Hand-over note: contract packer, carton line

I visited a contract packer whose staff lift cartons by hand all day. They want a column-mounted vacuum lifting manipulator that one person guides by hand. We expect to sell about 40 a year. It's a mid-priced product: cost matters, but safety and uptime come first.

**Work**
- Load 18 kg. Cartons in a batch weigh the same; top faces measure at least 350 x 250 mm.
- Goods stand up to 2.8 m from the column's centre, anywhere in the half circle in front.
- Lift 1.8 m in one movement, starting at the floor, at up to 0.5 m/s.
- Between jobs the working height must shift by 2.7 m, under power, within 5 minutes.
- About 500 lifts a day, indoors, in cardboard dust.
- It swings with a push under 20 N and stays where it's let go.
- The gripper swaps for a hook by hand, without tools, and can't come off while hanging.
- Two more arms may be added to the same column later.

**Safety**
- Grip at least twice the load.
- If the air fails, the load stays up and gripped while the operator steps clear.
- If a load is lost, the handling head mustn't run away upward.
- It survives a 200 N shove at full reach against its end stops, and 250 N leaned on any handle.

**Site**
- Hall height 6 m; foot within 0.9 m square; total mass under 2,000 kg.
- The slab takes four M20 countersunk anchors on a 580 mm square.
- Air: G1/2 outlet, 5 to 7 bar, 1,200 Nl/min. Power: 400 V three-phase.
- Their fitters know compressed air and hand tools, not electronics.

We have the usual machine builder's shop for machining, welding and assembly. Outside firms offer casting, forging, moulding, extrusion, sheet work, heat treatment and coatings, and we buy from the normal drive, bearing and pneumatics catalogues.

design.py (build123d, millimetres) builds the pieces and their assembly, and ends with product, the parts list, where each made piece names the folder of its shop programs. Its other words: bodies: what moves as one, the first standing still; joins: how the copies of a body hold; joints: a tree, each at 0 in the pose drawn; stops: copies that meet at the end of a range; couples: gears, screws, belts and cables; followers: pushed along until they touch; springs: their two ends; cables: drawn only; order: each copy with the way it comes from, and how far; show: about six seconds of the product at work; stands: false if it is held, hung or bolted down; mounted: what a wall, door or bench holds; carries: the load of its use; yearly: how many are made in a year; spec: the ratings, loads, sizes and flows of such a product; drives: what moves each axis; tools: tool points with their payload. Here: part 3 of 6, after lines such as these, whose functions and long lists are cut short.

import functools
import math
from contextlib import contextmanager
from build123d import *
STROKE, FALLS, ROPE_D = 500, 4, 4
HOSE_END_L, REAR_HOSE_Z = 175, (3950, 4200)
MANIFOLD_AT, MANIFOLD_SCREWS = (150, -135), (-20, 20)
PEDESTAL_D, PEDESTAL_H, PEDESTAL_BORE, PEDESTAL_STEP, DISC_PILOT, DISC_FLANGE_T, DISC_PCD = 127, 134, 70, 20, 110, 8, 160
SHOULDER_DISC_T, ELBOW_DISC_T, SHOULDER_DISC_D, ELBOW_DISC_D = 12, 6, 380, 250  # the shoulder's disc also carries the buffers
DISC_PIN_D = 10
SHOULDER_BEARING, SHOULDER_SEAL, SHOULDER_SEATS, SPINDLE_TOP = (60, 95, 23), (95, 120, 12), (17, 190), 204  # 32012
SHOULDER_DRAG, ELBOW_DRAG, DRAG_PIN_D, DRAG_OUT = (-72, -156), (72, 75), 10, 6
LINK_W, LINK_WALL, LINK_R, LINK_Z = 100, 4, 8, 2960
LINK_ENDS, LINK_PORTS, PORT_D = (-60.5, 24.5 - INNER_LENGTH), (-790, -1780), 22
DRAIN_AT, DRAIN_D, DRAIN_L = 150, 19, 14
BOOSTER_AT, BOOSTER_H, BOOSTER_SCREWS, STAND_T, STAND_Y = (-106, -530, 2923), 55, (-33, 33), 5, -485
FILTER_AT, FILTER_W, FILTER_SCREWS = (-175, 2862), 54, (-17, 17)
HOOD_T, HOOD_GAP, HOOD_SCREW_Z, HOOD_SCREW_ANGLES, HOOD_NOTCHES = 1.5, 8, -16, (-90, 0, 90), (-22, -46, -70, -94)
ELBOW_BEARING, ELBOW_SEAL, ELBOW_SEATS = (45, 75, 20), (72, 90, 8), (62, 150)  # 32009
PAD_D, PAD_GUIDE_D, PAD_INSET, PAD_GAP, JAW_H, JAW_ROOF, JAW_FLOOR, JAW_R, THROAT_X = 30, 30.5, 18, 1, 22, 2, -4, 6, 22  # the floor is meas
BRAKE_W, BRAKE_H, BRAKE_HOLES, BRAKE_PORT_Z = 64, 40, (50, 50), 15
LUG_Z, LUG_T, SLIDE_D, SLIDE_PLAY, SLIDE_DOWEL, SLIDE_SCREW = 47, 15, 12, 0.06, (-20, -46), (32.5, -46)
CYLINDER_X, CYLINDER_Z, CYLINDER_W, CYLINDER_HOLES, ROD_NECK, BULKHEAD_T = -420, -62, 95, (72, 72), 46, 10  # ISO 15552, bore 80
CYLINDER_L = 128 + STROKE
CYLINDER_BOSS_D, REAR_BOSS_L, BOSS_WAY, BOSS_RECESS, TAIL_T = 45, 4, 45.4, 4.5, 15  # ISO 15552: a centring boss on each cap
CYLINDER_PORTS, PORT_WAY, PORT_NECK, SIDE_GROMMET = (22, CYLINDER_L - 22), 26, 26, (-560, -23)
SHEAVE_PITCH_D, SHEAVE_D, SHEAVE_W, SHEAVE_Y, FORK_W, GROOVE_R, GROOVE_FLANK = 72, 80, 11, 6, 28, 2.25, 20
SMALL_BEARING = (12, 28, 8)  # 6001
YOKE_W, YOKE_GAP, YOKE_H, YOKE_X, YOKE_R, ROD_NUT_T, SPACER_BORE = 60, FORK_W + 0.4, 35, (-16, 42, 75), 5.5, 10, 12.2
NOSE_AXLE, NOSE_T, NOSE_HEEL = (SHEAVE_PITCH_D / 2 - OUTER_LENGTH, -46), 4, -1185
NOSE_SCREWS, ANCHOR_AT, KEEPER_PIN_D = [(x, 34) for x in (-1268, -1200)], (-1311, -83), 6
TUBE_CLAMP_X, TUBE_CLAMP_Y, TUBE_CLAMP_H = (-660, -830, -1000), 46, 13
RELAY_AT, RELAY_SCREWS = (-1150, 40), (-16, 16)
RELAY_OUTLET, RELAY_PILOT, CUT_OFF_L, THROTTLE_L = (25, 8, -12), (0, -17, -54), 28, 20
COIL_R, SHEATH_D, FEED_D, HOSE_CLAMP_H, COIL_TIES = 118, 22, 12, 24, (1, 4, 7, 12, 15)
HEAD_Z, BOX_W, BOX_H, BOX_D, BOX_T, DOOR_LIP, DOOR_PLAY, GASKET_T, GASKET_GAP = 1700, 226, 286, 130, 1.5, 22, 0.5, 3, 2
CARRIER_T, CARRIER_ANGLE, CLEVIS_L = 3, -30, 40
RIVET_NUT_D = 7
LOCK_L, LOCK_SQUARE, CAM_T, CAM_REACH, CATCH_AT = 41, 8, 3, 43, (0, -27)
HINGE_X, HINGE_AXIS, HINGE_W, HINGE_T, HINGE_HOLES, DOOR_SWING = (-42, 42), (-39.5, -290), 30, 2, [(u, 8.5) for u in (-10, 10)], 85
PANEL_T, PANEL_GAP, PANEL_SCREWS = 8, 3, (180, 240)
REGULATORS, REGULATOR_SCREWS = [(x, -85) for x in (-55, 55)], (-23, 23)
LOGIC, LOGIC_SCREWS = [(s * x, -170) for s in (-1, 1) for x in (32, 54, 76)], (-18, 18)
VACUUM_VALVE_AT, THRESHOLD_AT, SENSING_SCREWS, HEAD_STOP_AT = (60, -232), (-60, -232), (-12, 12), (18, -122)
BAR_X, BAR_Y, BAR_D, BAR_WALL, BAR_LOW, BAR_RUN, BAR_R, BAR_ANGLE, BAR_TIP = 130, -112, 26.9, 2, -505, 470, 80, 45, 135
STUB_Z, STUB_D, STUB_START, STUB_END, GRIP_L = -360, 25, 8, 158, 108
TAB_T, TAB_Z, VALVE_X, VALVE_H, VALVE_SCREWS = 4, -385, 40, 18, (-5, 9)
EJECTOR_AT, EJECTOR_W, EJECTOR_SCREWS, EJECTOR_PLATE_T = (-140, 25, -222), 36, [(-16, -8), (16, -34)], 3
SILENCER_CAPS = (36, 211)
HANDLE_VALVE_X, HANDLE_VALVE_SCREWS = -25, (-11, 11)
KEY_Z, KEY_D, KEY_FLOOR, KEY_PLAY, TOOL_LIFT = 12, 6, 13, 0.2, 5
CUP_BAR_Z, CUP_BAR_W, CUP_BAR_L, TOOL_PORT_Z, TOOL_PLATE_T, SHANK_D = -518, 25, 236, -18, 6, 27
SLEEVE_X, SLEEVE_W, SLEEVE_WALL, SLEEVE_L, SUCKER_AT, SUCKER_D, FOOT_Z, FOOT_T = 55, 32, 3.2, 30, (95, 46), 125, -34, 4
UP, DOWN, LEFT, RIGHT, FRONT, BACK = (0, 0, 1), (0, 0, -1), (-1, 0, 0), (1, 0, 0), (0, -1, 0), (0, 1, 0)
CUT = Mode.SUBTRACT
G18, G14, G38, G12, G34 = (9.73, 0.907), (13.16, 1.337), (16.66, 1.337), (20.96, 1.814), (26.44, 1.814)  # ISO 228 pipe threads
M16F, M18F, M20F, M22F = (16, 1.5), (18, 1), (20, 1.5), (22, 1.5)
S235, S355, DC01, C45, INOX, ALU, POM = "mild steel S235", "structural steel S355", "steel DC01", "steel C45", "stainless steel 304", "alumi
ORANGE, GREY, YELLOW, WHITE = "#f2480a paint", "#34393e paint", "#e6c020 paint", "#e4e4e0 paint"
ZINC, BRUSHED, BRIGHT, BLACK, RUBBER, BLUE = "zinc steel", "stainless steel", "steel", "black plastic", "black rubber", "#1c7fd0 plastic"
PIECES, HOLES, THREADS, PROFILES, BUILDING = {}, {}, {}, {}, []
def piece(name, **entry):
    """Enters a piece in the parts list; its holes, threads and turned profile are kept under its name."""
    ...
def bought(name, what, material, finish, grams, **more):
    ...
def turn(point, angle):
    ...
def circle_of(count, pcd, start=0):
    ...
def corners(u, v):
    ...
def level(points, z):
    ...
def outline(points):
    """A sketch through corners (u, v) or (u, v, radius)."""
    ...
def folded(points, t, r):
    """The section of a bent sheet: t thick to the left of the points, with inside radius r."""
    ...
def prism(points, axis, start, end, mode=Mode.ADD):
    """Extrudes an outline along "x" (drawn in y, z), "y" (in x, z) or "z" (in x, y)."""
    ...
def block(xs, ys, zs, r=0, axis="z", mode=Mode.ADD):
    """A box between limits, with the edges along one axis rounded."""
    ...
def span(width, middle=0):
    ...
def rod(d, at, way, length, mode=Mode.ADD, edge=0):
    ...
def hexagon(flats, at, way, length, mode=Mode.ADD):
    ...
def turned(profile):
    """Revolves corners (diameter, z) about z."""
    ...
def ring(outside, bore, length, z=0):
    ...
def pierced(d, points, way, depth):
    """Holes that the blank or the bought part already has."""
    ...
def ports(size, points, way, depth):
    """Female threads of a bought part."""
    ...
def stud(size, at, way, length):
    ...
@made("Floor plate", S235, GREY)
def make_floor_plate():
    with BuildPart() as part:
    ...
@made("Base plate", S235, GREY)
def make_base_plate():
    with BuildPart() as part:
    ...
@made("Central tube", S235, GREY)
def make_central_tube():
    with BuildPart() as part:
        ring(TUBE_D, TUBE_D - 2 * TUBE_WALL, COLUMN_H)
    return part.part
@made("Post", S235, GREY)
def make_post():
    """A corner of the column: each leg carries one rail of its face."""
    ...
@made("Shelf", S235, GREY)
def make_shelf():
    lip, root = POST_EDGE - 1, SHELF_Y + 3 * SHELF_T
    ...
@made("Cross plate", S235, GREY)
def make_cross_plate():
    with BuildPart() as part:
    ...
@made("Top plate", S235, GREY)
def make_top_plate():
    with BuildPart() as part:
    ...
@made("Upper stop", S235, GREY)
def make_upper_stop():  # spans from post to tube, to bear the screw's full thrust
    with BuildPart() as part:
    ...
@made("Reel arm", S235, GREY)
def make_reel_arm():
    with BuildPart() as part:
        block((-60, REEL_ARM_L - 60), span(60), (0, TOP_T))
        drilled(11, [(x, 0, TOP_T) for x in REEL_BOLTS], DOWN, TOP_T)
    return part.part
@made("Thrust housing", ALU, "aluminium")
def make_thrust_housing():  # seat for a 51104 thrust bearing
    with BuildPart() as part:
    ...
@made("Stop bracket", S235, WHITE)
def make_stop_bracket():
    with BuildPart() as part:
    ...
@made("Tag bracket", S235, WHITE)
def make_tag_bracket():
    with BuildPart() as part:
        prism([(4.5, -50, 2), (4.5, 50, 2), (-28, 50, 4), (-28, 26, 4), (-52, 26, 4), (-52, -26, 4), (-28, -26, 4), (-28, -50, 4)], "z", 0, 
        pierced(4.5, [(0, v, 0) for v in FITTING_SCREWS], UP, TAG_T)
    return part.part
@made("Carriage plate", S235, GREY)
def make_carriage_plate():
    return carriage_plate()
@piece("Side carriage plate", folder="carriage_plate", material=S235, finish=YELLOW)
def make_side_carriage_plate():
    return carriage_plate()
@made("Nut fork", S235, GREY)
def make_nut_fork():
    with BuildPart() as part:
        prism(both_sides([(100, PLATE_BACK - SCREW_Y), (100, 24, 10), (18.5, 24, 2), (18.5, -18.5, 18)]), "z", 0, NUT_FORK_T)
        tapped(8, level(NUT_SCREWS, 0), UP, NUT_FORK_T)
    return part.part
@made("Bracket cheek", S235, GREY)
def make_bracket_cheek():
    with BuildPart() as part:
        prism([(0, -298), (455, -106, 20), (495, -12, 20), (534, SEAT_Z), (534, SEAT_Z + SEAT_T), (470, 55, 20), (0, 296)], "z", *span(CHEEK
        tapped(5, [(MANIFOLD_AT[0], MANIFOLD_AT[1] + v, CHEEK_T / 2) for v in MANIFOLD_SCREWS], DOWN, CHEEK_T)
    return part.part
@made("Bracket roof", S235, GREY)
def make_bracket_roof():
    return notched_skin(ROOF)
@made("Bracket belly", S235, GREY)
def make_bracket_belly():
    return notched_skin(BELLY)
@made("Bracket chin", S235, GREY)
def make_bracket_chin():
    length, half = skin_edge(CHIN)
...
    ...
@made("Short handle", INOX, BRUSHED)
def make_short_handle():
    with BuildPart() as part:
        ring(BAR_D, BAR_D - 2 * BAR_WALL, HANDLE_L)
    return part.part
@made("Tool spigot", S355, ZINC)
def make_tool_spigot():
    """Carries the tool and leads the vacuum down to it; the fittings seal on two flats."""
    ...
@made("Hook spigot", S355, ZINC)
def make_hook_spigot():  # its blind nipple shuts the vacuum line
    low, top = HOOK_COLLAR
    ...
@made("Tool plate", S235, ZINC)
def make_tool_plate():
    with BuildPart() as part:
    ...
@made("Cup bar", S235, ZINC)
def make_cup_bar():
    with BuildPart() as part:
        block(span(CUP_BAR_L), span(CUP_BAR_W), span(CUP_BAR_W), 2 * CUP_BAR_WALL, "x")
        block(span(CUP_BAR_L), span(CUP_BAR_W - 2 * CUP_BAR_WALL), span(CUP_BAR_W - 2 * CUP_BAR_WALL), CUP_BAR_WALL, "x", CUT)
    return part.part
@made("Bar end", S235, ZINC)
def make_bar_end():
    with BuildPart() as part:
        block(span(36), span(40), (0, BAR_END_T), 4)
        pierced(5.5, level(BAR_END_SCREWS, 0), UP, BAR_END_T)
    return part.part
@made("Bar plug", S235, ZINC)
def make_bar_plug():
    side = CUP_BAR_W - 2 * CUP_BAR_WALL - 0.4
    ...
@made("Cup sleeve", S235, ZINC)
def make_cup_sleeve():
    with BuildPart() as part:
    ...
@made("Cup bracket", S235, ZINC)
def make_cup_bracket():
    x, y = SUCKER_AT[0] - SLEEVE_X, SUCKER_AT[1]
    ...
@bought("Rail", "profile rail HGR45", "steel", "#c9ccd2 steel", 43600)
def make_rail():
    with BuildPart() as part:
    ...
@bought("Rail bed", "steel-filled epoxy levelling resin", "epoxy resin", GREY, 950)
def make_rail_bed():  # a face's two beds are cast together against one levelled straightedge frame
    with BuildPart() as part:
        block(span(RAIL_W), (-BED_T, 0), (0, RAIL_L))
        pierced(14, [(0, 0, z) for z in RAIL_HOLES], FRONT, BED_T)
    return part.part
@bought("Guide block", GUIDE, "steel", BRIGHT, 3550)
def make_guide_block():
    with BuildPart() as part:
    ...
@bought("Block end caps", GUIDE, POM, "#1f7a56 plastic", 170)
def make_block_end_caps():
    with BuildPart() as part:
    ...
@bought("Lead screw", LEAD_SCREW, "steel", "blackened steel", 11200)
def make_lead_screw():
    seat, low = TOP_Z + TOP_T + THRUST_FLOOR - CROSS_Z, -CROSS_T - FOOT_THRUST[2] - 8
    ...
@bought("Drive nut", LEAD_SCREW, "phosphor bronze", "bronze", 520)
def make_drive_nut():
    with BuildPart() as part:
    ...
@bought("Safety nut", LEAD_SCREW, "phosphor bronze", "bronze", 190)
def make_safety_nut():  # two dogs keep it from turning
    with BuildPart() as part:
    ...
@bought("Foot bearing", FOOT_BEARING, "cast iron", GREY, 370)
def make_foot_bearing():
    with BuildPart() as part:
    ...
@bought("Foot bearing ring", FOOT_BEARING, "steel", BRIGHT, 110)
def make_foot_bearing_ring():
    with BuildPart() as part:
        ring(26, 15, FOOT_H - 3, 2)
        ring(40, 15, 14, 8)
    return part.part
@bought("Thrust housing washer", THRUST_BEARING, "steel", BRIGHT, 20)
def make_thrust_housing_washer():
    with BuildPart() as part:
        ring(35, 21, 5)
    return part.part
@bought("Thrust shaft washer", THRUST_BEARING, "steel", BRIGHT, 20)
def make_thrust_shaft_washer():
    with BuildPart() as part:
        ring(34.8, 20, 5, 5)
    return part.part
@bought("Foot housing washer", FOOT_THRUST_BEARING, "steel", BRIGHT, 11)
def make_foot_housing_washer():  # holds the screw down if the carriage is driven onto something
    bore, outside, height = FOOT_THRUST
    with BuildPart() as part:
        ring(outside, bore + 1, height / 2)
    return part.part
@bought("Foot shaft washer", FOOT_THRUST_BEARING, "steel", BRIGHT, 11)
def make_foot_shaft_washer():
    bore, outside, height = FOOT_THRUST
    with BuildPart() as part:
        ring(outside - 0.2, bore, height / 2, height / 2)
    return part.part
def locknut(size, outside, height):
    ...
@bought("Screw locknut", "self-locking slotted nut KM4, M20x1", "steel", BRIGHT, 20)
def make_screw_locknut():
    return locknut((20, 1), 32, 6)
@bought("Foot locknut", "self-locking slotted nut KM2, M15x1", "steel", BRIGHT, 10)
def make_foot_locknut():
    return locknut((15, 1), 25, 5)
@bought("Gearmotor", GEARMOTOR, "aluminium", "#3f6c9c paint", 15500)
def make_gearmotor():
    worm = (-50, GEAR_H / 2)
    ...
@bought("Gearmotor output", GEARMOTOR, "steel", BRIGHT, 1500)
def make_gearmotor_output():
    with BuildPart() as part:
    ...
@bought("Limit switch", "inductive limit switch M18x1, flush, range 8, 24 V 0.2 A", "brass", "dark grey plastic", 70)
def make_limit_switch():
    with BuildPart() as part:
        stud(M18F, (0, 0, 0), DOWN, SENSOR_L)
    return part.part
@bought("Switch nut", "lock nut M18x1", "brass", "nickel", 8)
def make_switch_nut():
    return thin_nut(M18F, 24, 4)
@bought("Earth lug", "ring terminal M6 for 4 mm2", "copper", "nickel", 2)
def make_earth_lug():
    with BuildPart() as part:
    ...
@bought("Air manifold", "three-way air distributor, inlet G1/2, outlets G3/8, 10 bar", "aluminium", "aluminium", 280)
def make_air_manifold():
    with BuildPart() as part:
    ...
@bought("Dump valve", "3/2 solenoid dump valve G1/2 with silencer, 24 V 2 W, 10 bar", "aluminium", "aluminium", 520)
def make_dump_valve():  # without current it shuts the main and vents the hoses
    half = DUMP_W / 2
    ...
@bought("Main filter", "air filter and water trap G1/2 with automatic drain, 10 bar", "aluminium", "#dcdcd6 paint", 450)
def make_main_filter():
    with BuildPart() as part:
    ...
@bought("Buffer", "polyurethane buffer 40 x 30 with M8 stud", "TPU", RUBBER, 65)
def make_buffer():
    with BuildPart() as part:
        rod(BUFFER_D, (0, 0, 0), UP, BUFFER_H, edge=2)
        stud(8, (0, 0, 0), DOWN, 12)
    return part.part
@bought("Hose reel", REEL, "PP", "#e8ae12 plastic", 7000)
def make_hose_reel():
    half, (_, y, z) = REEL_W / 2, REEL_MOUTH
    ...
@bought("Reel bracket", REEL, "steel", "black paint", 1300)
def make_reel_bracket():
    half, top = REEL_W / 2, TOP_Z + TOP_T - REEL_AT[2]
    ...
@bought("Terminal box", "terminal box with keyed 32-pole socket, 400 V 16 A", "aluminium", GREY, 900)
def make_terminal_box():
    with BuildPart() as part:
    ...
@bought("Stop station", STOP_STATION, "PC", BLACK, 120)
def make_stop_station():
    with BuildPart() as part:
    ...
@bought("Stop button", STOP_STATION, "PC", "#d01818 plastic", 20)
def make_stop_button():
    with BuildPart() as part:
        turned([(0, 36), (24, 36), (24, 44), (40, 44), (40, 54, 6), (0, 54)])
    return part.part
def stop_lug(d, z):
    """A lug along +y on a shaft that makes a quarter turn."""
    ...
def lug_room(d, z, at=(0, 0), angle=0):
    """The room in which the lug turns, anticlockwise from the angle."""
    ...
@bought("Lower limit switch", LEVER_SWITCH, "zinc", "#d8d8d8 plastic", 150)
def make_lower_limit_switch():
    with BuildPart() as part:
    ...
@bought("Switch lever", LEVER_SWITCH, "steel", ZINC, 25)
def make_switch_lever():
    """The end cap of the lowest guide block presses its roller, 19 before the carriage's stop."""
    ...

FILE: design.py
# ---- Bought parts: arm

UNION, BRAKE, CYLINDER = "rotary air union G3/4, outlet G3/8, 10 bar", "spring-applied brake cylinder 1150 N, bore 56, released by air at 5.1 bar", "low-friction air cylinder ISO 15552, bore 80, stroke 500, with end buffers"
SHOULDER_ROLLERS, ELBOW_ROLLERS = "taper roller bearing 32012", "taper roller bearing 32009"
FITTING, SMALL_FITTING = "push-in fitting G1/8, 10 mm", "push-in fitting G1/8, 8 mm"
MAIN_FITTING, OUTLET_FITTING = "push-in fitting G3/8, 12 mm", "push-in fitting G3/8, 8 mm"
REDUCER, TUBE_UNION, TEE = "push-in reducer 12 to 10 mm", "push-in union 12 mm", "push-in bulkhead tee 10 mm, M16x1.5"
HOSE_END, DRAG = "reel hose end: self-sealing coupler with G1/2 plug, bend guard and ball stop", "spring plunger M20x1.5 with acetal pin, 60 to 160 N"


@bought("Inlet valve", "lockable air shut-off valve block G1/2, 10 bar", "aluminium", "aluminium", 220)
def make_inlet_valve():
    with BuildPart() as part:
        block((-8, 36), span(64), (0, 48), 3, "y")
        rod(22, (18, -10, 48), UP, 12, edge=3)
        pierced(5.5, [(0, v, 0) for v in MANIFOLD_SCREWS], UP, 48)
        ports(G12, [(19, 32, 32)], FRONT, 14)
        ports(G38, [(36, -8, 24)], LEFT, 11)
        ports(G18, [(36, 18, 24)], LEFT, 6)
    return part.part


@bought("Hose end", HOSE_END, "rubber", RUBBER, 220)
def make_hose_end():
    ribs = [p for z in range(50, 130, 14) for p in ((22, z), (28, z + 3), (28, z + 9))]
    with BuildPart() as part:
        turned([(0, 28), (12, 28), (12, 8), (26, 8), (26, 42), *ribs, (24, 135), (60, 135, 18), (60, HOSE_END_L, 18), (16, HOSE_END_L), (16, 50), (0, 50)])
    return part.part


@bought("Coupler plug", HOSE_END, "steel", "nickel", 40)
def make_coupler_plug():
    with BuildPart() as part:
        hexagon(24, (0, 0, 0), UP, 8)
        rod(12, (0, 0, 8), UP, 20)
        stud(G12, (0, 0, 0), DOWN, 11)
        pierced(9, [(0, 0, -11)], UP, 39)
    return part.part


def push_in(size, tube):
    pipe = size == G38
    with BuildPart() as part:
        hexagon(20 if pipe else tube + 5, (0, 0, 0), UP, 6)
        rod(tube + 4.5, (0, 0, 6), UP, 11)
        stud(size, (0, 0, 0), DOWN, 7.5 if pipe else 5.5)
        pierced(max(6, tube - 3) if pipe else 6, [(0, 0, -8)], UP, 25)
    return part.part


def release_collar(tube, z=17):
    with BuildPart() as part:
        ring(tube + 5.5, tube + 0.2, 3, z)
    return part.part


@bought("Push-in fitting", FITTING, "brass", "nickel", 12)
def make_push_in_fitting():
    return push_in(G18, 10)


@bought("Release collar", FITTING, POM, BLUE, 1)
def make_release_collar():
    return release_collar(10)


@bought("Small fitting", SMALL_FITTING, "brass", "nickel", 10)
def make_small_fitting():
    return push_in(G18, 8)


@bought("Small collar", SMALL_FITTING, POM, BLUE, 1)
def make_small_collar():
    return release_collar(8)


@bought("Main fitting", MAIN_FITTING, "brass", "nickel", 28)
def make_main_fitting():
    return push_in(G38, 12)


@bought("Main collar", MAIN_FITTING, POM, BLUE, 1)
def make_main_collar():
    return release_collar(12)


@bought("Outlet fitting", OUTLET_FITTING, "brass", "nickel", 26)
def make_outlet_fitting():
    return push_in(G38, 8)


@bought("Outlet collar", OUTLET_FITTING, POM, BLUE, 1)
def make_outlet_collar():
    return release_collar(8)


def tube_joiner(first, second):
    with BuildPart() as part:
        turned([(first, -17), (first + 7, -17, 2), (first + 7, -2), (second + 7, 2), (second + 7, 17, 2), (second, 17), (second, 1), (first, -1)])
    return part.part


@bought("Tube reducer", REDUCER, "PA6", BLACK, 12)
def make_tube_reducer():
    return tube_joiner(12, 10)


@bought("Reducer collar", REDUCER, POM, BLUE, 1)
def make_reducer_collar():
    return release_collar(10)


@bought("Tube union", TUBE_UNION, "PA6", BLACK, 14)
def make_tube_union():
    return tube_joiner(12, 12)


@bought("Union collar", TUBE_UNION, POM, BLUE, 1)
def make_union_collar():
    return release_collar(12)


@bought("Deck clip", "P-clip 5 mm with M10 hole", "steel", ZINC, 9)
def make_deck_clip():
    with BuildPart() as part:
        block((-10, 22), span(18), (0, 2))
        rod(8, (22, -9, 4.5), BACK, 18)
        pierced(5, [(22, -9, 4.5)], BACK, 18)
        pierced(10.5, [(0, 0, 0)], UP, 2)
    return part.part


@bought("Blanking plug", "blanking plug for a 10 mm push-in fitting", "PA6", BLACK, 2)
def make_blanking_plug():
    with BuildPart() as part:
        turned([(0, 17), (10.24, 17), (10.24, 20), (12, 20), (12, 26, 2), (0, 26)])
    return part.part


def race(size, z):
    """Diameter of a taper bearing's outer raceway at a height above the cone's back."""
    return size[1] - 4 - 8 * z / size[2]


def bearing_cone(size):
    bore, _, width = size
    with BuildPart() as part:
        turned([(bore + 2, 0), (bore + 14, 0), (bore + 14, 3), (race(size, 3) - 0.04, 3), (race(size, width - 2) - 0.04, width - 2), (bore + 9, width - 2), (bore + 9, width), (bore, width), (bore, 1)])
    return part.part


def bearing_cup(size):
    _, outside, width = size
    with BuildPart() as part:
        turned([(race(size, 5), 5), (outside, 5), (outside, width - 1), (outside - 2, width), (race(size, width), width)])
    return part.part


def lip_seal(size):
    shaft, outside, width = size
    with BuildPart() as part:
        turned([(shaft + 2, 0), (outside, 0), (outside, width - 1), (outside - 2, width), (outside - 5, width), (outside - 5, 2.5), (shaft + 7, 2.5), (shaft + 5, width - 2), (shaft, width - 2), (shaft, width - 4)])
    return part.part


@bought("Shoulder bearing cone", SHOULDER_ROLLERS, "steel", BRIGHT, 410)
def make_shoulder_bearing_cone():
    return bearing_cone(SHOULDER_BEARING)


@bought("Shoulder bearing cup", SHOULDER_ROLLERS, "steel", BRIGHT, 180)
def make_shoulder_bearing_cup():
    return bearing_cup(SHOULDER_BEARING)


@bought("Elbow bearing cone", ELBOW_ROLLERS, "steel", BRIGHT, 230)
def make_elbow_bearing_cone():
    return bearing_cone(ELBOW_BEARING)


@bought("Elbow bearing cup", ELBOW_ROLLERS, "steel", BRIGHT, 110)
def make_elbow_bearing_cup():
    return bearing_cup(ELBOW_BEARING)


@bought("Shoulder seal", "radial lip seal 95x120x12", "rubber NBR", RUBBER, 65)
def make_shoulder_seal():
    return lip_seal(SHOULDER_SEAL)


@bought("Elbow seal", "radial lip seal 72x90x8", "rubber NBR", RUBBER, 28)
def make_elbow_seal():
    return lip_seal(ELBOW_SEAL)


@bought("Shoulder locknut", "self-locking slotted nut KM11, M55x2", "steel", BRIGHT, 160)
def make_shoulder_locknut():
    return locknut((55, 2), 75, 11)


@bought("Elbow locknut", "self-locking slotted nut KM8, M40x1.5", "steel", BRIGHT, 85)
def make_elbow_locknut():
    return locknut((40, 1.5), 58, 9)


@bought("Union stem", UNION, "brass", "brass", 110)
def make_union_stem():
    with BuildPart() as part:
        turned([(0, 0), (32, 0), (32, 2), (18, 2), (18, 12), (24, 12), (24, 20), (0, 20)])
        stud(G34, (0, 0, 0), DOWN, 13)
        pierced(10, [(0, 0, -13)], UP, 33)
        ports(G38, [(0, 0, -13)], UP, 10)
    return part.part


@bought("Union body", UNION, "brass", "brass", 220)
def make_union_body():
    with BuildPart() as part:
        block(span(36), span(36), (2.5, 42), 3)
        pierced(18.1, [(0, 0, 0)], UP, 36)
        pierced(24.1, [(0, 0, 11.95)], UP, 8.1)
        ports(G38, [(0, -18, 30)], BACK, 12)
    return part.part


@bought("Filter regulator", "air filter regulator G3/8 with gauge, 10 bar", "aluminium", "#dcdcd6 paint", 550)
def make_filter_regulator():
    half = FILTER_W / 2
    with BuildPart() as part:
        block(span(FILTER_W), span(FILTER_W), (-42, 26), 8)
        rod(50, (0, 0, -42), DOWN, 100, edge=5)
        rod(14, (0, 0, -142), DOWN, 14)
        rod(38, (0, 0, 26), UP, 18, edge=4)
        block((-half - 26, -half), span(42), (-48, 22), 5, "x")
        pierced(5.5, [(u, -half, 0) for u in FILTER_SCREWS], BACK, FILTER_W)
        ports(G38, [(0, -half, -18)], BACK, 11)
        ports(G38, [(0, half, -28)], FRONT, 11)
    return part.part


@bought("Booster", "air pressure booster 2:1, G3/8, with check valves and silencer, 1000 l/min, 10 bar", "aluminium", "#a9aaa2 paint", 3900)
def make_booster():
    with BuildPart() as part:
        block(span(100), span(70), (0, BOOSTER_H + 50), 8, "y")
        for s in (-1, 1):
            rod(76, (0, 0, BOOSTER_H), (0, s, 0), 135)
            rod(96, (0, s * 135, BOOSTER_H), (0, s, 0), 15, edge=3)
            rod(58, (0, s * 150, BOOSTER_H), (0, -s, 0), 2, CUT)
            for x, z in circle_of(3, 78, 60):
                rod(8, (x, 0, BOOSTER_H + z), (0, s, 0), 159)
                hexagon(13, (x, s * 150, BOOSTER_H + z), (0, s, 0), 6)
        rod(26, (-50, 18, 15), LEFT, 68, edge=3)
        rod(36, (0, 0, BOOSTER_H + 50), UP, 22, edge=4)
        ports(8, [(u, 0, 0) for u in BOOSTER_SCREWS], UP, 14)
        ports(G38, [(-50, -15, 50), (-50, 15, 80)], RIGHT, 11)
    return part.part


@bought("Safety valve", "air safety valve 8 bar on an outlet tee G3/8 for 12 mm tube", "brass", "nickel", 190)
def make_safety_valve():
    with BuildPart() as part:
        rod(22, (0, 0, 0), FRONT, 28, edge=2)
        stud(G38, (0, 0, 0), BACK, 8)
        rod(17, (0, -16, -34), UP, 96)
        hexagon(20, (0, -16, 13), UP, 10)
        hexagon(19, (0, -16, 42), UP, 12)
        rod(19, (10, -16, -36), LEFT, 32)
        for start, way, length in (((0, 8, 0), FRONT, 29), ((0, -16, -41), UP, 50), ((5, -16, -36), LEFT, 27)):
            pierced(11 if way == UP else 9, [start], way, length)
    return part.part


@bought("Drain socket", "weld socket G1/4", "steel", ORANGE, 16)
def make_drain_socket():
    with BuildPart() as part:
        rod(DRAIN_D, (0, 0, 0), DOWN, DRAIN_L)
        ports(G14, [(0, 0, 0)], DOWN, DRAIN_L)
    return part.part


@bought("Drain cock", "drain cock G1/4, 16 bar", "brass", "nickel", 45)
def make_drain_cock():  # lets off the condensate, and the stored air before service
    with BuildPart() as part:
        stud(G14, (0, 0, 0), DOWN, 9)
        hexagon(17, (0, 0, 0), UP, 20)
        rod(9, (0, 0, 20), UP, 8)
        rod(8, (0, 0, 11), BACK, 13)
        block(span(8), (13, 17), (6, 28), 3, "y")
    return part.part


@bought("Drag plunger", DRAG, "steel", "blackened steel", 95)
def make_drag_plunger():  # screwed down on a brake disc until the joint drags 4 N m, so that the arm stays where it is let go
    with BuildPart() as part:
        stud(M20F, (0, 0, DRAG_OUT), UP, 60)
        pierced(DRAG_PIN_D, [(0, 0, 0)], UP, 25)
        hexagon(8, (0, 0, DRAG_OUT + 60), DOWN, 6, CUT)
    return part.part


@bought("Drag pin", DRAG, POM, "white plastic", 3)
def make_drag_pin():
    with BuildPart() as part:
        rod(DRAG_PIN_D, (0, 0, 25), DOWN, 25, edge=1)
    return part.part


@bought("Drag nut", "thin nut M20x1.5", "steel", ZINC, 35)
def make_drag_nut():
    return thin_nut(M20F, 30, 10)


def spring_pin(d, length):
    with BuildPart() as part:
        turned([(0.6 * d, 0), (d - 0.8, 0), (d, 1.2), (d, length - 1.2), (d - 0.8, length), (0.6 * d, length)])
    return part.part


@bought("Disc pin", "slotted pin ISO 8752, 10 x 20", "steel", "blackened steel", 8)
def make_disc_pin():
    return spring_pin(DISC_PIN_D, SHOULDER_DISC_T + DISC_FLANGE_T)

@bought("Keeper pin", "slotted pin ISO 8752, 6 x 36", "steel", "blackened steel", 5)
def make_keeper_pin():  # keeps a slack rope on the nose sheaves
    return spring_pin(KEEPER_PIN_D, FORK_W + 2 * NOSE_T)


def dowel(d, length):
    with BuildPart() as part:
        rod(d, (0, 0, 0), UP, length)
        chamfer(part.edges().filter_by(GeomType.CIRCLE), d / 10)
    return part.part


@piece("Slide dowel", bought="ISO2338 12x60")
def make_slide_dowel():
    return dowel(SLIDE_D, 60)


def grommet(wall):
    with BuildPart() as part:
        turned([(18, -1.5), (PORT_D + 3, -1.5), (PORT_D + 3, 0), (PORT_D, 0), (PORT_D, wall), (PORT_D + 1, wall), (PORT_D - 1, wall + 2), (18, wall + 2)])
    return part.part


@bought("Link grommet", "rubber grommet 22 x 4", "rubber", RUBBER, 3)
def make_link_grommet():
    return grommet(LINK_WALL)


@bought("Hood grommet", "rubber grommet 22 x 1.5", "rubber", RUBBER, 2)
def make_hood_grommet():
    return grommet(HOOD_T)


@bought("Hood spacer", "spacer sleeve 6.4 x 12 x 8", "steel", ZINC, 5)
def make_hood_spacer():
    with BuildPart() as part:
        ring(12, 6.4, HOOD_GAP)
    return part.part


@bought("Brake cylinder", BRAKE, "aluminium", "aluminium", 300)
def make_brake_cylinder():
    with BuildPart() as part:
        block(span(BRAKE_W), span(BRAKE_W), (0, BRAKE_H), 6)
        pierced(16.1, [(0, 0, 0)], UP, 12)
        pierced(56, [(0, 0, 12)], UP, 18)
        pierced(6.6, level(corners(*BRAKE_HOLES), 0), UP, BRAKE_H)
        rod(10, (BRAKE_W / 2, 0, BRAKE_PORT_Z), RIGHT, 8)
    return part.part


@bought("Brake piston", BRAKE, "steel", BRIGHT, 110)
def make_brake_piston():
    with BuildPart() as part:
        turned([(0, -8), (16, -8), (16, 17), (55.9, 17), (55.9, 30), (0, 30)])
        ports(10, [(0, 0, -8)], UP, 15)
    return part.part


@bought("Moving pad", "brake pad 30 mm, lining bonded on a steel back with M10 stud", "steel", "#4a4038 plastic", 55)
def make_moving_pad():
    with BuildPart() as part:
        rod(PAD_D, (0, 0, PAD_GAP), UP, JAW_H - 8 - PAD_GAP)
        stud(10, (0, 0, JAW_H - 8), UP, 12)
    return part.part


@bought("Slide screw", "ground shoulder screw 12 x 70, M10", "steel", "blackened steel", 85)
def make_slide_screw():
    with BuildPart() as part:
        stud(10, (0, 0, 0), UP, 16)
        rod(SLIDE_D, (0, 0, 0), DOWN, 70)
        rod(18, (0, 0, -70), DOWN, 9, edge=1)
        hexagon(6, (0, 0, -79), UP, 5, CUT)
    return part.part


@bought("Fixed pad", "brake lining disc 30 x 3", "phenolic laminate", "#4a4038 plastic", 5)
def make_fixed_pad():
    with BuildPart() as part:
        rod(PAD_D, (0, 0, 0), UP, 3)
    return part.part


@bought("Lift cylinder", CYLINDER, "aluminium", "aluminium", 4900)
def make_lift_cylinder():
    with BuildPart() as part:
        for x in (0, CYLINDER_L - 40):
            block((x, x + 40), span(CYLINDER_W), span(CYLINDER_W), 10, "x")
        rod(86, (40, 0, 0), RIGHT, CYLINDER_L - 80)
        for y, z in corners(*CYLINDER_HOLES):
            rod(10, (40, y, z), RIGHT, CYLINDER_L - 80)
        rod(CYLINDER_BOSS_D, (0, 0, 0), LEFT, 30, edge=1)
        rod(CYLINDER_BOSS_D, (CYLINDER_L, 0, 0), RIGHT, REAR_BOSS_L, edge=1)
        pierced(80, [(40, 0, 0)], RIGHT, CYLINDER_L - 80)
        pierced(25.1, [(-30, 0, 0)], RIGHT, 70)
        ports(10, [(0, y, z) for y, z in corners(*CYLINDER_HOLES)], RIGHT, 18)
        ports(10, [(CYLINDER_L, y, z) for y, z in corners(*CYLINDER_HOLES)], LEFT, 18)
        ports(G38, [(x, CYLINDER_W / 2, 0) for x in CYLINDER_PORTS], FRONT, 14)
        for x, way in zip(CYLINDER_PORTS, (RIGHT, LEFT)):
            pierced(6, [(x, 36, 0)], way, 18)
    return part.part


@bought("Lift piston", CYLINDER, "steel", "chrome", 2700)
def make_lift_piston():
    with BuildPart() as part:
        rod(79.9, (40 + STROKE, 0, 0), RIGHT, CYLINDER_L - 80 - STROKE)
        rod(25, (-ROD_NECK, 0, 0), RIGHT, ROD_NECK + 40 + STROKE)
        stud(M20F, (-ROD_NECK, 0, 0), LEFT, 40)
    return part.part


def thin_nut(size, flats, height):
    with BuildPart() as part:
        hexagon(flats, (0, 0, 0), UP, height)
        ports(size, [(0, 0, 0)], UP, height)
    return part.part


@bought("Rod nut", "piston rod nut M20x1.5", "steel", ZINC, 35)
def make_rod_nut():
    return thin_nut(M20F, 30, ROD_NUT_T)


def port_neck():
    """The extension that brings a cylinder port out through the link's far wall."""
    stud(G38, (0, 0, 0), FRONT, 9)
    rod(22, (0, 0, 0), BACK, PORT_NECK)
    hexagon(24, (0, PORT_NECK, 0), BACK, 8)
    pierced(8, [(0, -9, 0)], BACK, PORT_NECK + 9)


@bought("Blocking valve", "pilot-operated 2/2 blocking valve G3/8 on an extension, for 8 mm tube, 10 bar", "brass", "nickel", 210)
def make_blocking_valve():  # shuts both ways when its pilot is vented
    with BuildPart() as part:
        port_neck()
        rod(27, (0, PORT_NECK + 8, 0), BACK, 44, edge=3)
        rod(15, (0, PORT_NECK + 20, 0), LEFT, 36)
        rod(10, (0, PORT_NECK + 42, 0), LEFT, 26)
    return part.part


@bought("Speed limiter", "excess-flow valve G3/8 with breather, on an extension", "brass", "nickel", 120)
def make_speed_limiter():  # shuts the rear chamber when a lost load lets the piston run away
    with BuildPart() as part:
        port_neck()
        rod(20, (0, PORT_NECK + 8, 0), BACK, 24, edge=4)
    return part.part


@bought("Relay valve", "pilot-operated precision relay regulator G1/8 with through supply, 10 bar", "aluminium", "aluminium", 300)
def make_relay_valve():
    with BuildPart() as part:
        block(span(50), span(36), (-45, 0), 4)
        rod(34, (0, 0, -45), DOWN, 25, edge=6)
        ports(5, [(u, 0, 0) for u in RELAY_SCREWS], DOWN, 10)
        ports(G18, [RELAY_OUTLET, (25, 0, -32)], LEFT, 6)
        ports(G18, [(-25, 6, -32)], RIGHT, 6)
        ports(5, [RELAY_PILOT], BACK, 5)
    return part.part


@bought("Flow cut-off", "excess-flow valve G1/8, shuts at 250 l/min, self-resetting, free return, 10 bar", "brass", "nickel", 35)
def make_flow_cut_off():  # shuts the cylinder's feed when a lost load lets the piston run away; the relay valve can still vent
    with BuildPart() as part:
        hexagon(14, (0, 0, 0), UP, CUT_OFF_L)
        stud(G18, (0, 0, 0), DOWN, 5.5)
        ports(G18, [(0, 0, CUT_OFF_L)], DOWN, 7)
        pierced(6, [(0, 0, -6)], UP, CUT_OFF_L)
    return part.part


@bought("Pilot throttle", "one-way fine throttle M5 for 4 mm tube, 10 bar", "brass", "nickel", 12)
def make_pilot_throttle():  # the pilot rises in 2 s, so that picking up a load doesn't trip the flow cut-off, and falls freely
    with BuildPart() as part:
        hexagon(9, (0, 0, 0), UP, THROTTLE_L)
        stud(5, (0, 0, 0), DOWN, 4)
        rod(6, (0, 0, THROTTLE_L / 2), FRONT, 8, edge=1)  # its needle faces the cover
        pierced(2.5, [(0, 0, -4)], UP, THROTTLE_L + 4)
    return part.part


@bought("Tube clamp", "self-adhesive cable clamp 22 x 10", "PA6", BLACK, 3)
def make_tube_clamp():  # keeps the tubes under the outer link's top, clear of the sheave block and the rope
    with BuildPart() as part:
        block(span(20), span(26), (-1.5, 0), 2)
        block(span(10), span(25), (-TUBE_CLAMP_H, 0))
        block(span(10), span(22), span(10, -TUBE_CLAMP_H / 2), 1, "x", CUT)
    return part.part


@bought("Tail buffer", "rubber bumper 50 x 75 with M8 stud", "rubber", RUBBER, 170)
def make_tail_buffer():
    with BuildPart() as part:
        rod(50, (0, 0, 0), UP, 75, edge=18)
        stud(8, (0, 0, 0), DOWN, 9)
    return part.part


@piece("Bearing inner ring", bought="BEARING 6001")
def make_bearing_inner_ring():
    with BuildPart() as part:
        ring(17.1, SMALL_BEARING[0], SMALL_BEARING[2])
    return part.part


@piece("Bearing outer ring", bought="BEARING 6001")
def make_bearing_outer_ring():
    with BuildPart() as part:
        ring(SMALL_BEARING[1], 17.2, SMALL_BEARING[2])
        chamfer(part.edges().filter_by(GeomType.CIRCLE).group_by(SortBy.RADIUS)[-1], 0.3)
    return part.part


@bought("Wide washer", "wide washer ISO 7093, 6.4 x 18", "steel", ZINC, 3)
def make_wide_washer():
    with BuildPart() as part:
        ring(18, 6.4, 1.6)
    return part.part


@bought("Anchor eye", "swageless screw-on eye terminal for 4 mm rope", INOX, BRUSHED, 40)
def make_anchor_eye():  # goes on after the rope's plain end is reeved
    with BuildPart() as part:
        ring(19, 8.2, 8)
        rod(7.5, (7, 0, 4), RIGHT, 10)
        rod(11.5, (15, 0, 4), RIGHT, 30, edge=2)
    return part.part


@bought("Hose clamp", "rubber-lined pipe clamp 22 mm with M6 boss", "steel", "blackened steel", 35)
def make_hose_clamp():
    with BuildPart() as part:
        rod(SHEATH_D + 8, (-9, 0, HOSE_CLAMP_H), RIGHT, 18)
        hexagon(12, (0, 0, 0), UP, 11)
        pierced(SHEATH_D + 1, [(-9, 0, HOSE_CLAMP_H)], RIGHT, 18)
        ports(6, [(0, 0, 0)], UP, 9)
    return part.part


# ---- Bought parts: head and tool

ROPE_END, LOCK, BUTTON, GAUGE = "swaged eye terminal with sleeve, on 4 mm 7x19 rope", "quarter-turn door lock M22 with detent", "pneumatic push button 22 mm, 3/2", "panel pressure gauge 50 mm, 10 bar"
THUMB_VALVE, SILENCER, CUP_STEM = "miniature 3/2 push-button air valve with legend holder", "ejector silencer G1/2", "suction cup stem M16 with flexible joint, G1/4"
HINGE, HEAD_STOP = "weld-on hinge 30 mm with an 85 degree stop", "latching pneumatic stop button 22 mm, 3/2"


@bought("Rope eye", ROPE_END, INOX, BRUSHED, 60)
def make_rope_eye():
    with BuildPart() as part:
        block(span(9.6), span(22), (-11, 30), 10, "x")
        rod(9, (0, 0, 25), UP, 35)
        pierced(10.2, [(-5, 0, 0)], RIGHT, 10)
    return part.part


@bought("Rope sleeve", ROPE_END, "PVC", BLACK, 15)
def make_rope_sleeve():
    with BuildPart() as part:
        turned([(0, 60), (16, 60), (16, 135), (11, 160), (0, 160)])
    return part.part


@bought("Clevis", "clevis DIN 71752 G10x20", "steel", ZINC, 70)
def make_clevis():
    with BuildPart() as part:
        rod(18, (0, 0, 15), DOWN, 15, edge=1.5)
        block(span(20), span(20), (14, CLEVIS_L + 12), 4, "x")
        block(span(10), span(20), (20, CLEVIS_L + 12), mode=CUT)
        pierced(10.1, [(-10, 0, CLEVIS_L)], RIGHT, 20)
        ports(10, [(0, 0, 0)], UP, 20)
    return part.part


@bought("Panel nut", "panel nut M22x1.5", "brass", "nickel", 8)
def make_panel_nut():
    return thin_nut(M22F, 27, 4)


@bought("Bulkhead nut", "bulkhead nut M16x1.5", "brass", "nickel", 9)
def make_bulkhead_nut():
    return thin_nut(M16F, 22, 6)


@bought("Rivet nut", "flush blind rivet nut M5", "steel", ZINC, 2)
def make_rivet_nut():
    with BuildPart() as part:
        ring(RIVET_NUT_D, 5.6, 4, -4)
        rod(RIVET_NUT_D, (0, 0, -4), DOWN, 7)
        ports(5, [(0, 0, -4)], DOWN, 7)
    return part.part


@bought("Shim ring", "shim ring DIN 988, 10 x 16 x 2", "steel", BRIGHT, 2)
def make_shim_ring():
    with BuildPart() as part:
        ring(16, 10.1, 2)
    return part.part


@bought("Weld nut", "hexagon weld nut M6", "steel", ZINC, 3)
def make_weld_nut():
    return thin_nut(6, 11, 6)


@bought("Tube plug", "ribbed end plug for 25 x 2 tube", "LDPE", BLACK, 3)
def make_tube_plug():
    with BuildPart() as part:
        rod(STUB_D, (0, 0, 0), UP, 3, edge=2)
        ring(STUB_D - 2 * BAR_WALL + 0.08, 17, 12, -12)
    return part.part


def panel_neck(body=20):
    stud(M22F, (0, 0, 0), DOWN, 10)
    if body:
        rod(19, (0, 0, -10), DOWN, body)


@bought("Door lock", LOCK, "PA6", BLACK, 12)
def make_door_lock():
    with BuildPart() as part:
        rod(28, (0, 0, 0), UP, 4, edge=2)
        panel_neck(LOCK_L - 10.2)
        pierced(15, [(0, 0, 4)], DOWN, 9)
        pierced(12.1, [(0, 0, 0)], DOWN, LOCK_L)
        lug_room(12, -30)
    return part.part


@bought("Lock insert", LOCK, "zinc", BLACK, 30)
def make_lock_insert():
    with BuildPart() as part:
        rod(5, (0, 0, -5), UP, 7, edge=1)
        block(span(2), span(11), (-5, 0))  # for a double-bit key, DIN 43668
        rod(12, (0, 0, -5), DOWN, LOCK_L - 5)
        stop_lug(12, -30)
        block(span(LOCK_SQUARE), span(LOCK_SQUARE), (0.2 - LOCK_L - CAM_T, -LOCK_L), 1)
        ports(6, [(0, 0, 0.2 - LOCK_L - CAM_T)], UP, 12)
    return part.part


@bought("Hinge leaf", HINGE, "steel", ZINC, 12)
def make_hinge_leaf():  # its origin lies on the pin
    top = -BOX_H - HINGE_AXIS[1]
    with BuildPart() as part:
        block(span(HINGE_W), (0, 15), (top - HINGE_T, top))
        rod(6.5, (-HINGE_W / 2, 0, 0), RIGHT, HINGE_W)
        block(span(10.2), (-4, 3.5), span(10), mode=CUT)
        rod(3, (-HINGE_W / 2, 0, 0), RIGHT, HINGE_W)
        pierced(4.5, level(HINGE_HOLES, top), DOWN, HINGE_T)
    return part.part


@bought("Door leaf", HINGE, "steel", ORANGE, 11)
def make_door_leaf():
    top, heel = -BOX_H - HINGE_AXIS[1] - 2 * DOOR_PLAY - BOX_T, -BOX_H - HINGE_AXIS[1] - HINGE_T
    with BuildPart() as part:
        block(span(HINGE_W), (-20, -4.5), (top - HINGE_T, top))
        block(span(10), (-5, 0), (top - HINGE_T, top))
        rod(6.5, (-5, 0, 0), RIGHT, 10)
        prism([turn(p, -DOOR_SWING) for p in ((0, -2), (8, -2), (8, heel), (0, heel))], "x", *span(10))
        pierced(3.1, [(-5, 0, 0)], RIGHT, 10)
    return part.part


@bought("Head stop valve", HEAD_STOP, "zinc", "chrome", 55)
def make_head_stop_valve():
    with BuildPart() as part:
        rod(30, (0, 0, 0), UP, 10, edge=1.5)
        panel_neck()
    return part.part


@bought("Head stop button", HEAD_STOP, "PC", "#d01818 plastic", 12)
def make_head_stop_button():
    with BuildPart() as part:
        turned([(0, 10), (22, 10), (22, 18), (40, 18), (40, 28, 6), (0, 28)])
    return part.part


@bought("Button bezel", BUTTON, "zinc", "chrome", 50)
def make_button_bezel():
    with BuildPart() as part:
        rod(30, (0, 0, 0), UP, 13, edge=1.5)
        pierced(24, [(0, 0, 6)], UP, 7)
        panel_neck()
    return part.part


@bought("Green button", BUTTON, "PC", "#1d7a62 plastic", 4)
def make_green_button():
    with BuildPart() as part:
        rod(23.6, (0, 0, 6), UP, 7, edge=1.5)
    return part.part


@bought("Guarded selector", "pneumatic selector 22 mm, empty or loaded, with flap guard", "zinc", BRUSHED, 80)
def make_guarded_selector():
    with BuildPart() as part:
        rod(29, (0, 0, 0), UP, 14, edge=2)
        prism(folded([(20, 0), (20, 18), (-17, 18)], 1.5, 3), "x", *span(24))
        block(span(24), (10, 20), (0, 3))
        rod(6, (-19, 19, 6), RIGHT, 36)
        panel_neck()
    return part.part


@bought("Brake lever", "pneumatic lever selector 22 mm for the brakes", "PA6", BLACK, 45)
def make_brake_lever():
    with BuildPart() as part:
        rod(30, (0, 0, 0), UP, 12, edge=5)
        rod(8, (0, 0, 8), (0.25, -0.55, 0.8), 36, edge=2)
        panel_neck()
    return part.part


@bought("Gauge case", GAUGE, "steel", "black paint", 70)
def make_gauge_case():
    with BuildPart() as part:
        rod(50, (0, 0, 0), UP, 8, edge=2)
        pierced(39, [(0, 0, 4)], UP, 4)
        rod(5, (0, 0, 4), UP, 3.5)
        prism([(-11, -12), (4, 2), (2, 4)], "z", 6.5, 7.2)
        panel_neck()
    return part.part


@bought("Gauge dial", GAUGE, "aluminium", "white paint", 4)
def make_gauge_dial():
    with BuildPart() as part:
        ring(39, 5, 2, 4)
        with Locations((0, 0, 5)), PolarLocations(15.5, 11, -45, 297):
            Box(4, 0.8, 2, mode=CUT)
    return part.part


@bought("Legend plate", "self-adhesive legend plate 26 x 16", "ABS", "white plastic", 1)
def make_legend_plate():
    with BuildPart() as part:
        block(span(26), span(16), (0, 1.5), 1.5)
    return part.part


@bought("Tube saddle", "self-adhesive cable clamp 10 x 10", "PA6", BLACK, 2)
def make_tube_saddle():
    with BuildPart() as part:
        block(span(20), span(12), (0, 1.5), 2)
        block(span(13), span(8), (0, 13))
        block(span(10), span(8), (1.5, 11.5), 1, "y", CUT)
    return part.part


@bought("Tube gland", "gland M22x1.5 for a tube bundle", "PA6", BLACK, 12)
def make_tube_gland():
    with BuildPart() as part:
        hexagon(26, (0, 0, 0), UP, 5)
        rod(23, (0, 0, 5), UP, 10, edge=3)
        panel_neck(0)
        pierced(16, [(0, 0, -10)], UP, 25)
    return part.part


@bought("Cable gland", "cable gland M22x1.5 with strain relief", "PA6", "grey plastic", 12)
def make_cable_gland():
    with BuildPart() as part:
        hexagon(24, (0, 0, 0), UP, 5)
        rod(22, (0, 0, 5), UP, 14, edge=4)
        panel_neck(0)
        pierced(14, [(0, 0, -10)], UP, 29)
    return part.part


@bought("Bulkhead tee", TEE, "PA6", BLACK, 30)
def make_bulkhead_tee():
    with BuildPart() as part:
        block((-24, 0), span(20), span(20), 3, "x")
        rod(18, (-24, 0, -19), UP, 38)
        stud(M16F, (0, 0, 0), RIGHT, 12)
        pierced(10.2, [(-24, 0, -19)], UP, 38)
        pierced(8, [(-24, 0, 0)], RIGHT, 36)
    return part.part


@bought("Tee collar", TEE, POM, BLUE, 1)
def make_tee_collar():
    return release_collar(10, 19)


@bought("Panel spacer", "spacer sleeve 5.3 x 10 x 3", "aluminium", "aluminium", 1)
def make_panel_spacer():
    with BuildPart() as part:
        ring(10, 5.3, PANEL_GAP)
    return part.part


@bought("Precision regulator", "precision air regulator G1/8, 0.1 to 8 bar", "aluminium", "#c8c8c0 paint", 140)
def make_precision_regulator():
    with BuildPart() as part:
        block(span(56), span(35), (0, 4), 3)
        block(span(35), span(35), (4, 46), 3)
        rod(30, (0, 0, 46), UP, 22, edge=5)
        rod(20, (0, 0, 68), UP, 16, edge=2)  # the knob faces the door
        pierced(4.5, [(u, 0, 0) for u in REGULATOR_SCREWS], UP, 4)
    return part.part


@bought("Logic valve", "pilot-operated 3/2 air logic valve, 4 mm push-in ports", "aluminium", "aluminium", 60)
def make_logic_valve():
    with BuildPart() as part:
        block(span(18), span(48), (0, 25), 2)
        for v in (-9, 0, 9):
            rod(8, (0, v, 25), UP, 6)
        pierced(4.5, [(0, v, 0) for v in LOGIC_SCREWS], UP, 25)
    return part.part


def sensing_valve():
    with BuildPart() as part:
        block(span(40), span(36), (0, 35), 4)
        rod(14, (0, 0, 35), UP, 10, edge=2)
        pierced(4.5, [(u, 0, 0) for u in SENSING_SCREWS], UP, 35)
    return part.part


@bought("Vacuum valve", "vacuum-operated part-present valve, 4 mm push-in ports", "aluminium", "aluminium", 120)
def make_vacuum_valve():
    return sensing_valve()


@bought("Threshold valve", "snap-action 3/2 pressure threshold valve set to 3 bar, 4 mm push-in ports", "aluminium", "aluminium", 120)
def make_threshold_valve():
    return sensing_valve()


@bought("Thumb valve", THUMB_VALVE, "aluminium", "aluminium", 45)
def make_thumb_valve():
    with BuildPart() as part:
        block(span(22), (-14, 18), span(VALVE_H), 2)
        block((9, 42), (-14, -11), span(VALVE_H))
        rod(9, (0, 18, 0), BACK, 7)
        pierced(4.5, [(0, y, -VALVE_H / 2) for y in VALVE_SCREWS], UP, VALVE_H)
    return part.part


@bought("Thumb button", THUMB_VALVE, POM, BLACK, 2)
def make_thumb_button():
    with BuildPart() as part:
        rod(7, (0, -14, 0), FRONT, 4)
        rod(14, (0, -18, 0), FRONT, 6, edge=2.5)
    return part.part


@bought("Handle valve", "miniature 3/2 release valve, 4 mm push-in ports", "aluminium", "aluminium", 25)
def make_handle_valve():
    with BuildPart() as part:
        block(span(14), span(32), (0, 20), 1.5)
        rod(8, (0, 0, 20), UP, 4, edge=1.5)
        pierced(4.5, [(0, v, 0) for v in HANDLE_VALVE_SCREWS], UP, 20)
    return part.part


@bought("Grip", "rubber handle grip for 27 mm tube", "rubber", "#262626 rubber", 40)
def make_grip():
    with BuildPart() as part:
        turned([(0, -4), (31, -4, 4), (31, GRIP_L - 4), (26, GRIP_L - 4), (26, 0), (0, 0)])
    return part.part


@bought("Ejector", "compact vacuum ejector with air-piloted suction and blow-off valves, filter and check valve, 150 l/min, -0.85 bar", "aluminium", "aluminium", 220)
def make_ejector():
    with BuildPart() as part:
        block(span(EJECTOR_W), span(50), (-44, 0), 3)
        ports(G12, [(0, 0, 0)], DOWN, 12)
        ports(G18, [(0, -25, -20)], BACK, 8)
        ports(G18, [(4, 0, -44)], UP, 8)
        ports(4, [(-EJECTOR_W / 2, u, v) for u, v in EJECTOR_SCREWS], RIGHT, 9)
    return part.part


@bought("Silencer", SILENCER, "PA6", BLACK, 120)
def make_silencer():
    with BuildPart() as part:
        rod(45, (0, 0, SILENCER_CAPS[0] + 3), UP, SILENCER_CAPS[1] - SILENCER_CAPS[0] - 3)
    return part.part


@bought("Silencer cap", SILENCER, POM, "white plastic", 5)
def make_silencer_cap():
    with BuildPart() as part:
        turned([(0, 0), (45, 0, 1), (45, 3, 1), (0, 3)])
    return part.part


@bought("Silencer nipple", SILENCER, "brass", "brass", 70)
def make_silencer_nipple():
    with BuildPart() as part:
        rod(24, (0, 0, 0), UP, 18)
        hexagon(27, (0, 0, 18), UP, 18)
        stud(G12, (0, 0, 0), DOWN, 10)
    return part.part


@bought("Latch knob", "mushroom knob 31 mm, M5", "PA6", BLACK, 12)
def make_latch_knob():
    with BuildPart() as part:
        turned([(0, 0), (18, 0), (18, 9), (31, 13), (31, 22, 5), (0, 22)])
        ports(5, [(0, 0, 0)], UP, 14)
    return part.part


@piece("Socket key", bought="ISO2338 6x16")
def make_socket_key():
    return dowel(KEY_D, 16)


@piece("Spigot seal", bought="ORING 9x1.5", material="rubber NBR")
def make_spigot_seal():
    with BuildPart() as part:
        Torus((9 + 1.5) / 2, 1.5 / 2)
    return part.part


@bought("Cup stem", CUP_STEM, "brass", "nickel", 110)
def make_cup_stem():
    with BuildPart() as part:
        hexagon(30, (0, 0, 0), DOWN, 9)
        rod(29, (0, 0, -9), DOWN, 10, edge=3)
        stud(M16F, (0, 0, 0), UP, 16)
        rod(13.5, (0, 0, 16), UP, 18)
        pierced(8, [(0, 0, -19)], UP, 53)
    return part.part


@bought("Cup collar", CUP_STEM, POM, BLUE, 1)
def make_cup_collar():
    return release_collar(10, 34)


@bought("Cup joint", CUP_STEM, "steel", "blackened steel", 50)
def make_cup_joint():
    with BuildPart() as part:
        rod(22, (0, 0, -19), DOWN, 12)
        hexagon(24, (0, 0, -31), DOWN, 4)
        stud(G14, (0, 0, -35), DOWN, 9)
        pierced(8, [(0, 0, -19)], DOWN, 25)
    return part.part


@bought("Suction cup", "flat suction cup 125 mm with G1/4 insert", "silicone", "#dedcd2 rubber", 130)
def make_suction_cup():
    with BuildPart() as part:
        turned([(0, 0), (62, 0, 3), (66, -9), (88, -11, 3), (94, -19), (SUCKER_D, -27), (SUCKER_D, -29), (SUCKER_D - 6, -29), (86, -22), (76, -16), (0, -16)])
        with Locations((0, 0, -17)), PolarLocations(24, 8):
            Box(22, 4, 4)  # support ribs
        ports(G14, [(0, 0, 0)], DOWN, 16)
    return part.part


def wire_bow(leg, width, wire, place):
    """A U of round wire that hangs from the place, across its x."""
    with BuildPart() as bow:
        with BuildSketch(Plane.XY.offset(-leg)), Locations((width / 2, 0)):
            Circle(wire / 2)
        revolve(axis=Axis((0, 0, -leg), BACK), revolution_arc=180)
        for s in (-1, 1):
            rod(wire, (s * width / 2, 0, 0), DOWN, leg)
    return bow.part.moved(place)


def chain_link(length, width, wire, place):
    for half in (0, 180):
        add(wire_bow((length - width) / 2, width, wire, place * Rot(0, half, 0)))


@bought("Hook chain", "chain sling: shackle, link and snap hook, 120 kg", "steel", ZINC, 125)
def make_hook_chain():
    """Hangs on the tool's front bolt, for loads that the cups can't take."""
    half = SHANK_D / 2 + TOOL_PLATE_T + 4
    with BuildPart() as part:
        add(wire_bow(24, 2 * half, 7, Pos(0, 0, -6)))
        for s in (-1, 1):
            rod(18, (s * (half - 4), 0, 0), (s, 0, 0), 8)
        pierced(8.4, [(-half - 4, 0, 0)], RIGHT, 2 * half + 8)
        chain_link(32, 16, 6, Pos(-11, 0, -61.5) * Rot(0, 0, 90))
        chain_link(58, 28, 7, Pos(2, -10, -61.5) * Rot(0, 0, 90) * Rot(0, 90, 0))
    return part.part


@bought("Load hook", "shank hook M10 with safety catch, 250 kg", "steel", ZINC, 140)
def make_load_hook():
    with BuildPart() as part:
        stud(10, (0, 0, 0), UP, 15)
        hexagon(19, (0, 0, 0), DOWN, 8)
        prism([(7, -8), (-7, -8), (-27, -40, 12), (-27, -86, 26), (27, -86, 26), (27, -44, 4), (16, -44, 4), (16, -73, 15), (-15, -73, 15), (-15, -42, 8), (7, -20, 3)], "y", *span(11))
        prism([(2, -18), (4, -17), (19, -48), (17, -49)], "y", *span(8))  # the catch
    return part.part


# ---- Screws and nuts

HEX_FLATS = {4: 7, 5: 8, 6: 10, 8: 13, 10: 16, 12: 18, 16: 24, 20: 30}
CAP_HEAD = {4: 7, 5: 8.5, 6: 10, 8: 13, 10: 16, 12: 18}
BUTTON_HEAD = {4: 7.6, 5: 9.5, 6: 10.5, 8: 14}
BOLT_HEAD = {6: 4, 8: 5.3, 10: 6.4, 12: 7.5, 16: 10}
NUT_HEIGHT = {4: 3.2, 5: 4.7, 6: 5.2, 8: 6.8, 10: 8.4, 12: 10.8, 16: 14.8, 20: 18}
STANDARDS = {"Cap screw": "ISO4762", "Button screw": "ISO7380", "Bolt": "ISO4017", "Stud": "ROD", "Set screw": "ISO4026", "Nut": "ISO4032", "Thin nut": "ISO4035", "Lock nut": "ISO10511", "Clinch nut": "CLINCH"}


def fastener_sizes(name):
    kind, _, size = name.rpartition(" M")
    d, _, length = size.partition("x")
    return kind, int(d), int(length or 0)


def chamfered_hexagon(d, height):
    flats = HEX_FLATS[d]
    hexagon(flats, (0, 0, 0), UP, height)
    crown = [(0, 0), (flats / 2, 0), (0.6 * flats, 0.08 * flats), (0.6 * flats, height - 0.08 * flats), (flats / 2, height), (0, height)]
    revolve(outline(crown).moved(Plane.XZ.location), Axis.Z, mode=Mode.INTERSECT)


@functools.cache
def make_fastener(name):
    kind, d, length = fastener_sizes(name)
    with BuildPart() as part:
        if kind == "Bolt":
            chamfered_hexagon(d, BOLT_HEAD[d])
        if length:
            rod(d, (0, 0, 0), DOWN, length)
            chamfer(part.edges().sort_by(Axis.Z)[0], 0.5)
        if kind == "Cap screw":
            rod(CAP_HEAD[d], (0, 0, 0), UP, d)
            hexagon(0.8 * d, (0, 0, d), DOWN, 0.55 * d, CUT)
        elif kind == "Button screw":
            rod(BUTTON_HEAD[d], (0, 0, 0), UP, 0.55 * d, edge=0.48 * d)
            hexagon(0.6 * d, (0, 0, 0.55 * d), DOWN, 0.35 * d, CUT)
        elif kind == "Set screw":
            hexagon(0.5 * d, (0, 0, 0), DOWN, 0.6 * d, CUT)
        elif kind == "Clinch nut":
            ring(7.9, d, 2)
            ring(5.4, d, 0.9, -0.9)
        elif not length:
            chamfered_hexagon(d, d / 2 if kind == "Thin nut" else NUT_HEIGHT[d])
            if kind == "Lock nut":
                rod(0.9 * HEX_FLATS[d], (0, 0, NUT_HEIGHT[d]), UP, 1.8 if d == 4 else 0.3 * d)
            rod(d, (0, 0, 0), UP, 2 * d, CUT)
    return part.part


@bought("Block screw", "button head socket screw M12x35, 10.9", "steel", ZINC, 40)
def make_block_screw():
    with BuildPart() as part:
        stud(12, (0, 0, 0), DOWN, 35)
        rod(21, (0, 0, 0), UP, 6.6, edge=5.8)
        hexagon(8, (0, 0, 6.6), DOWN, 4.2, CUT)
    return part.part


# ---- Assembly plan: every copy's place, body, joins and way in

PLACES, BODIES, JOINS, ORDER, JOINTS, STOPS, COUPLES, DRIVES, FOLLOWERS = {}, {}, [], [], [], [], [], [], []
NOW = {"frame": Location(), "body": "column", "steps": ORDER}
HERE, WALL = Location(), Plane.XZ.location


def facing(point, way):
    return Plane(point, z_dir=way).location


def spot(frame, point):
    return [round(v, 3) for v in (frame * Pos(*point)).position]


def heading(frame, way):
    return [round(v, 6) for v in (frame * Pos(*way)).position - frame.position]


@contextmanager
def on(frame=None, body=None, steps=None):
    before = dict(NOW)
    NOW.update({key: value for key, value in (("frame", frame), ("body", body), ("steps", steps)) if value is not None})
    yield
    NOW.update(before)


def step(names, way, travel, **more):
    """way: where the copies come from, or a list of moves from their place outward."""
    move = {"path": [heading(NOW["frame"], leg) for leg in way]} if isinstance(way, list) else {"from": heading(NOW["frame"], way), "travel": travel}
    NOW["steps"].append({"put": names, **(move if NOW["steps"] else {}), **more})


@contextmanager
def group(name, way, travel=0, **more):
    steps = []
    with on(steps=steps):
        yield
    ORDER.append({"group": name, "steps": steps})
    step(["@" + name], way, travel, **more)


def copy(name, place, body=None):
    PLACES.setdefault(name, []).append(NOW["frame"] * place)
    label = f"{name}-{len(PLACES[name])}"
    BODIES.setdefault(body or NOW["body"], []).append(label)
    return label


def join(kind, ones, others):
    listed = lambda names: [names] if isinstance(names, str) else names
    JOINS.extend([a, b, kind] for a in listed(ones) for b in listed(others))


def put(name, places=HERE, way=UP, travel=60, **joins):
    names = [copy(name, place) for place in (places if isinstance(places, list) else [places])]
    step(names, way, travel)
    for kind, others in joins.items():
        join(kind, names, others)
    return names if isinstance(places, list) else names[0]


def unit(parts, place, way=UP, travel=60):
    """A bought unit; parts are its pieces' names, or (name, body)."""
    names = [copy(part, place) if isinstance(part, str) else copy(part[0], place, part[1]) for part in parts]
    step(names, way, travel)
    return names


def by_the_front(point):
    return [(0, -200, 0)]


def from_all_round(point):
    return [(point[0], point[1], 0)]

def fasten(name, points, way, grip=0, travel=0, then=None, nut_then=None):
    """Screws or nuts that bear at the points and face one way; with a grip, each gets a lock nut behind it. then: for a point, the further moves that lead out."""
    kind, d, length = fastener_sizes(name)
    PIECES[name] = {"bought": name.replace(kind, STANDARDS[kind]), "finish": ZINC}
    names, travel = [copy(name, facing(p, way)) for p in points], travel or (length or d) + 4
    if then:
        for label, point in zip(names, points):
            step([label], [tuple(Vector(way) * travel), *then(tuple(point))], 0)
    else:
        step(names, way, travel)
    if grip:
        fasten(f"Lock nut M{d}", [Vector(p) - Vector(way) * grip for p in points], tuple(-Vector(way)), travel=length - grip + 2, then=nut_then)
    return names


def fitting(point, way, size=G18, tube=10):
    parts = {(G18, 10): ["Push-in fitting", "Release collar"], (G18, 8): ["Small fitting", "Small collar"], (G38, 12): ["Main fitting", "Main collar"], (G38, 8): ["Outlet fitting", "Outlet collar"]}
    return unit(parts[size, tube], facing(point, way), way, 10)
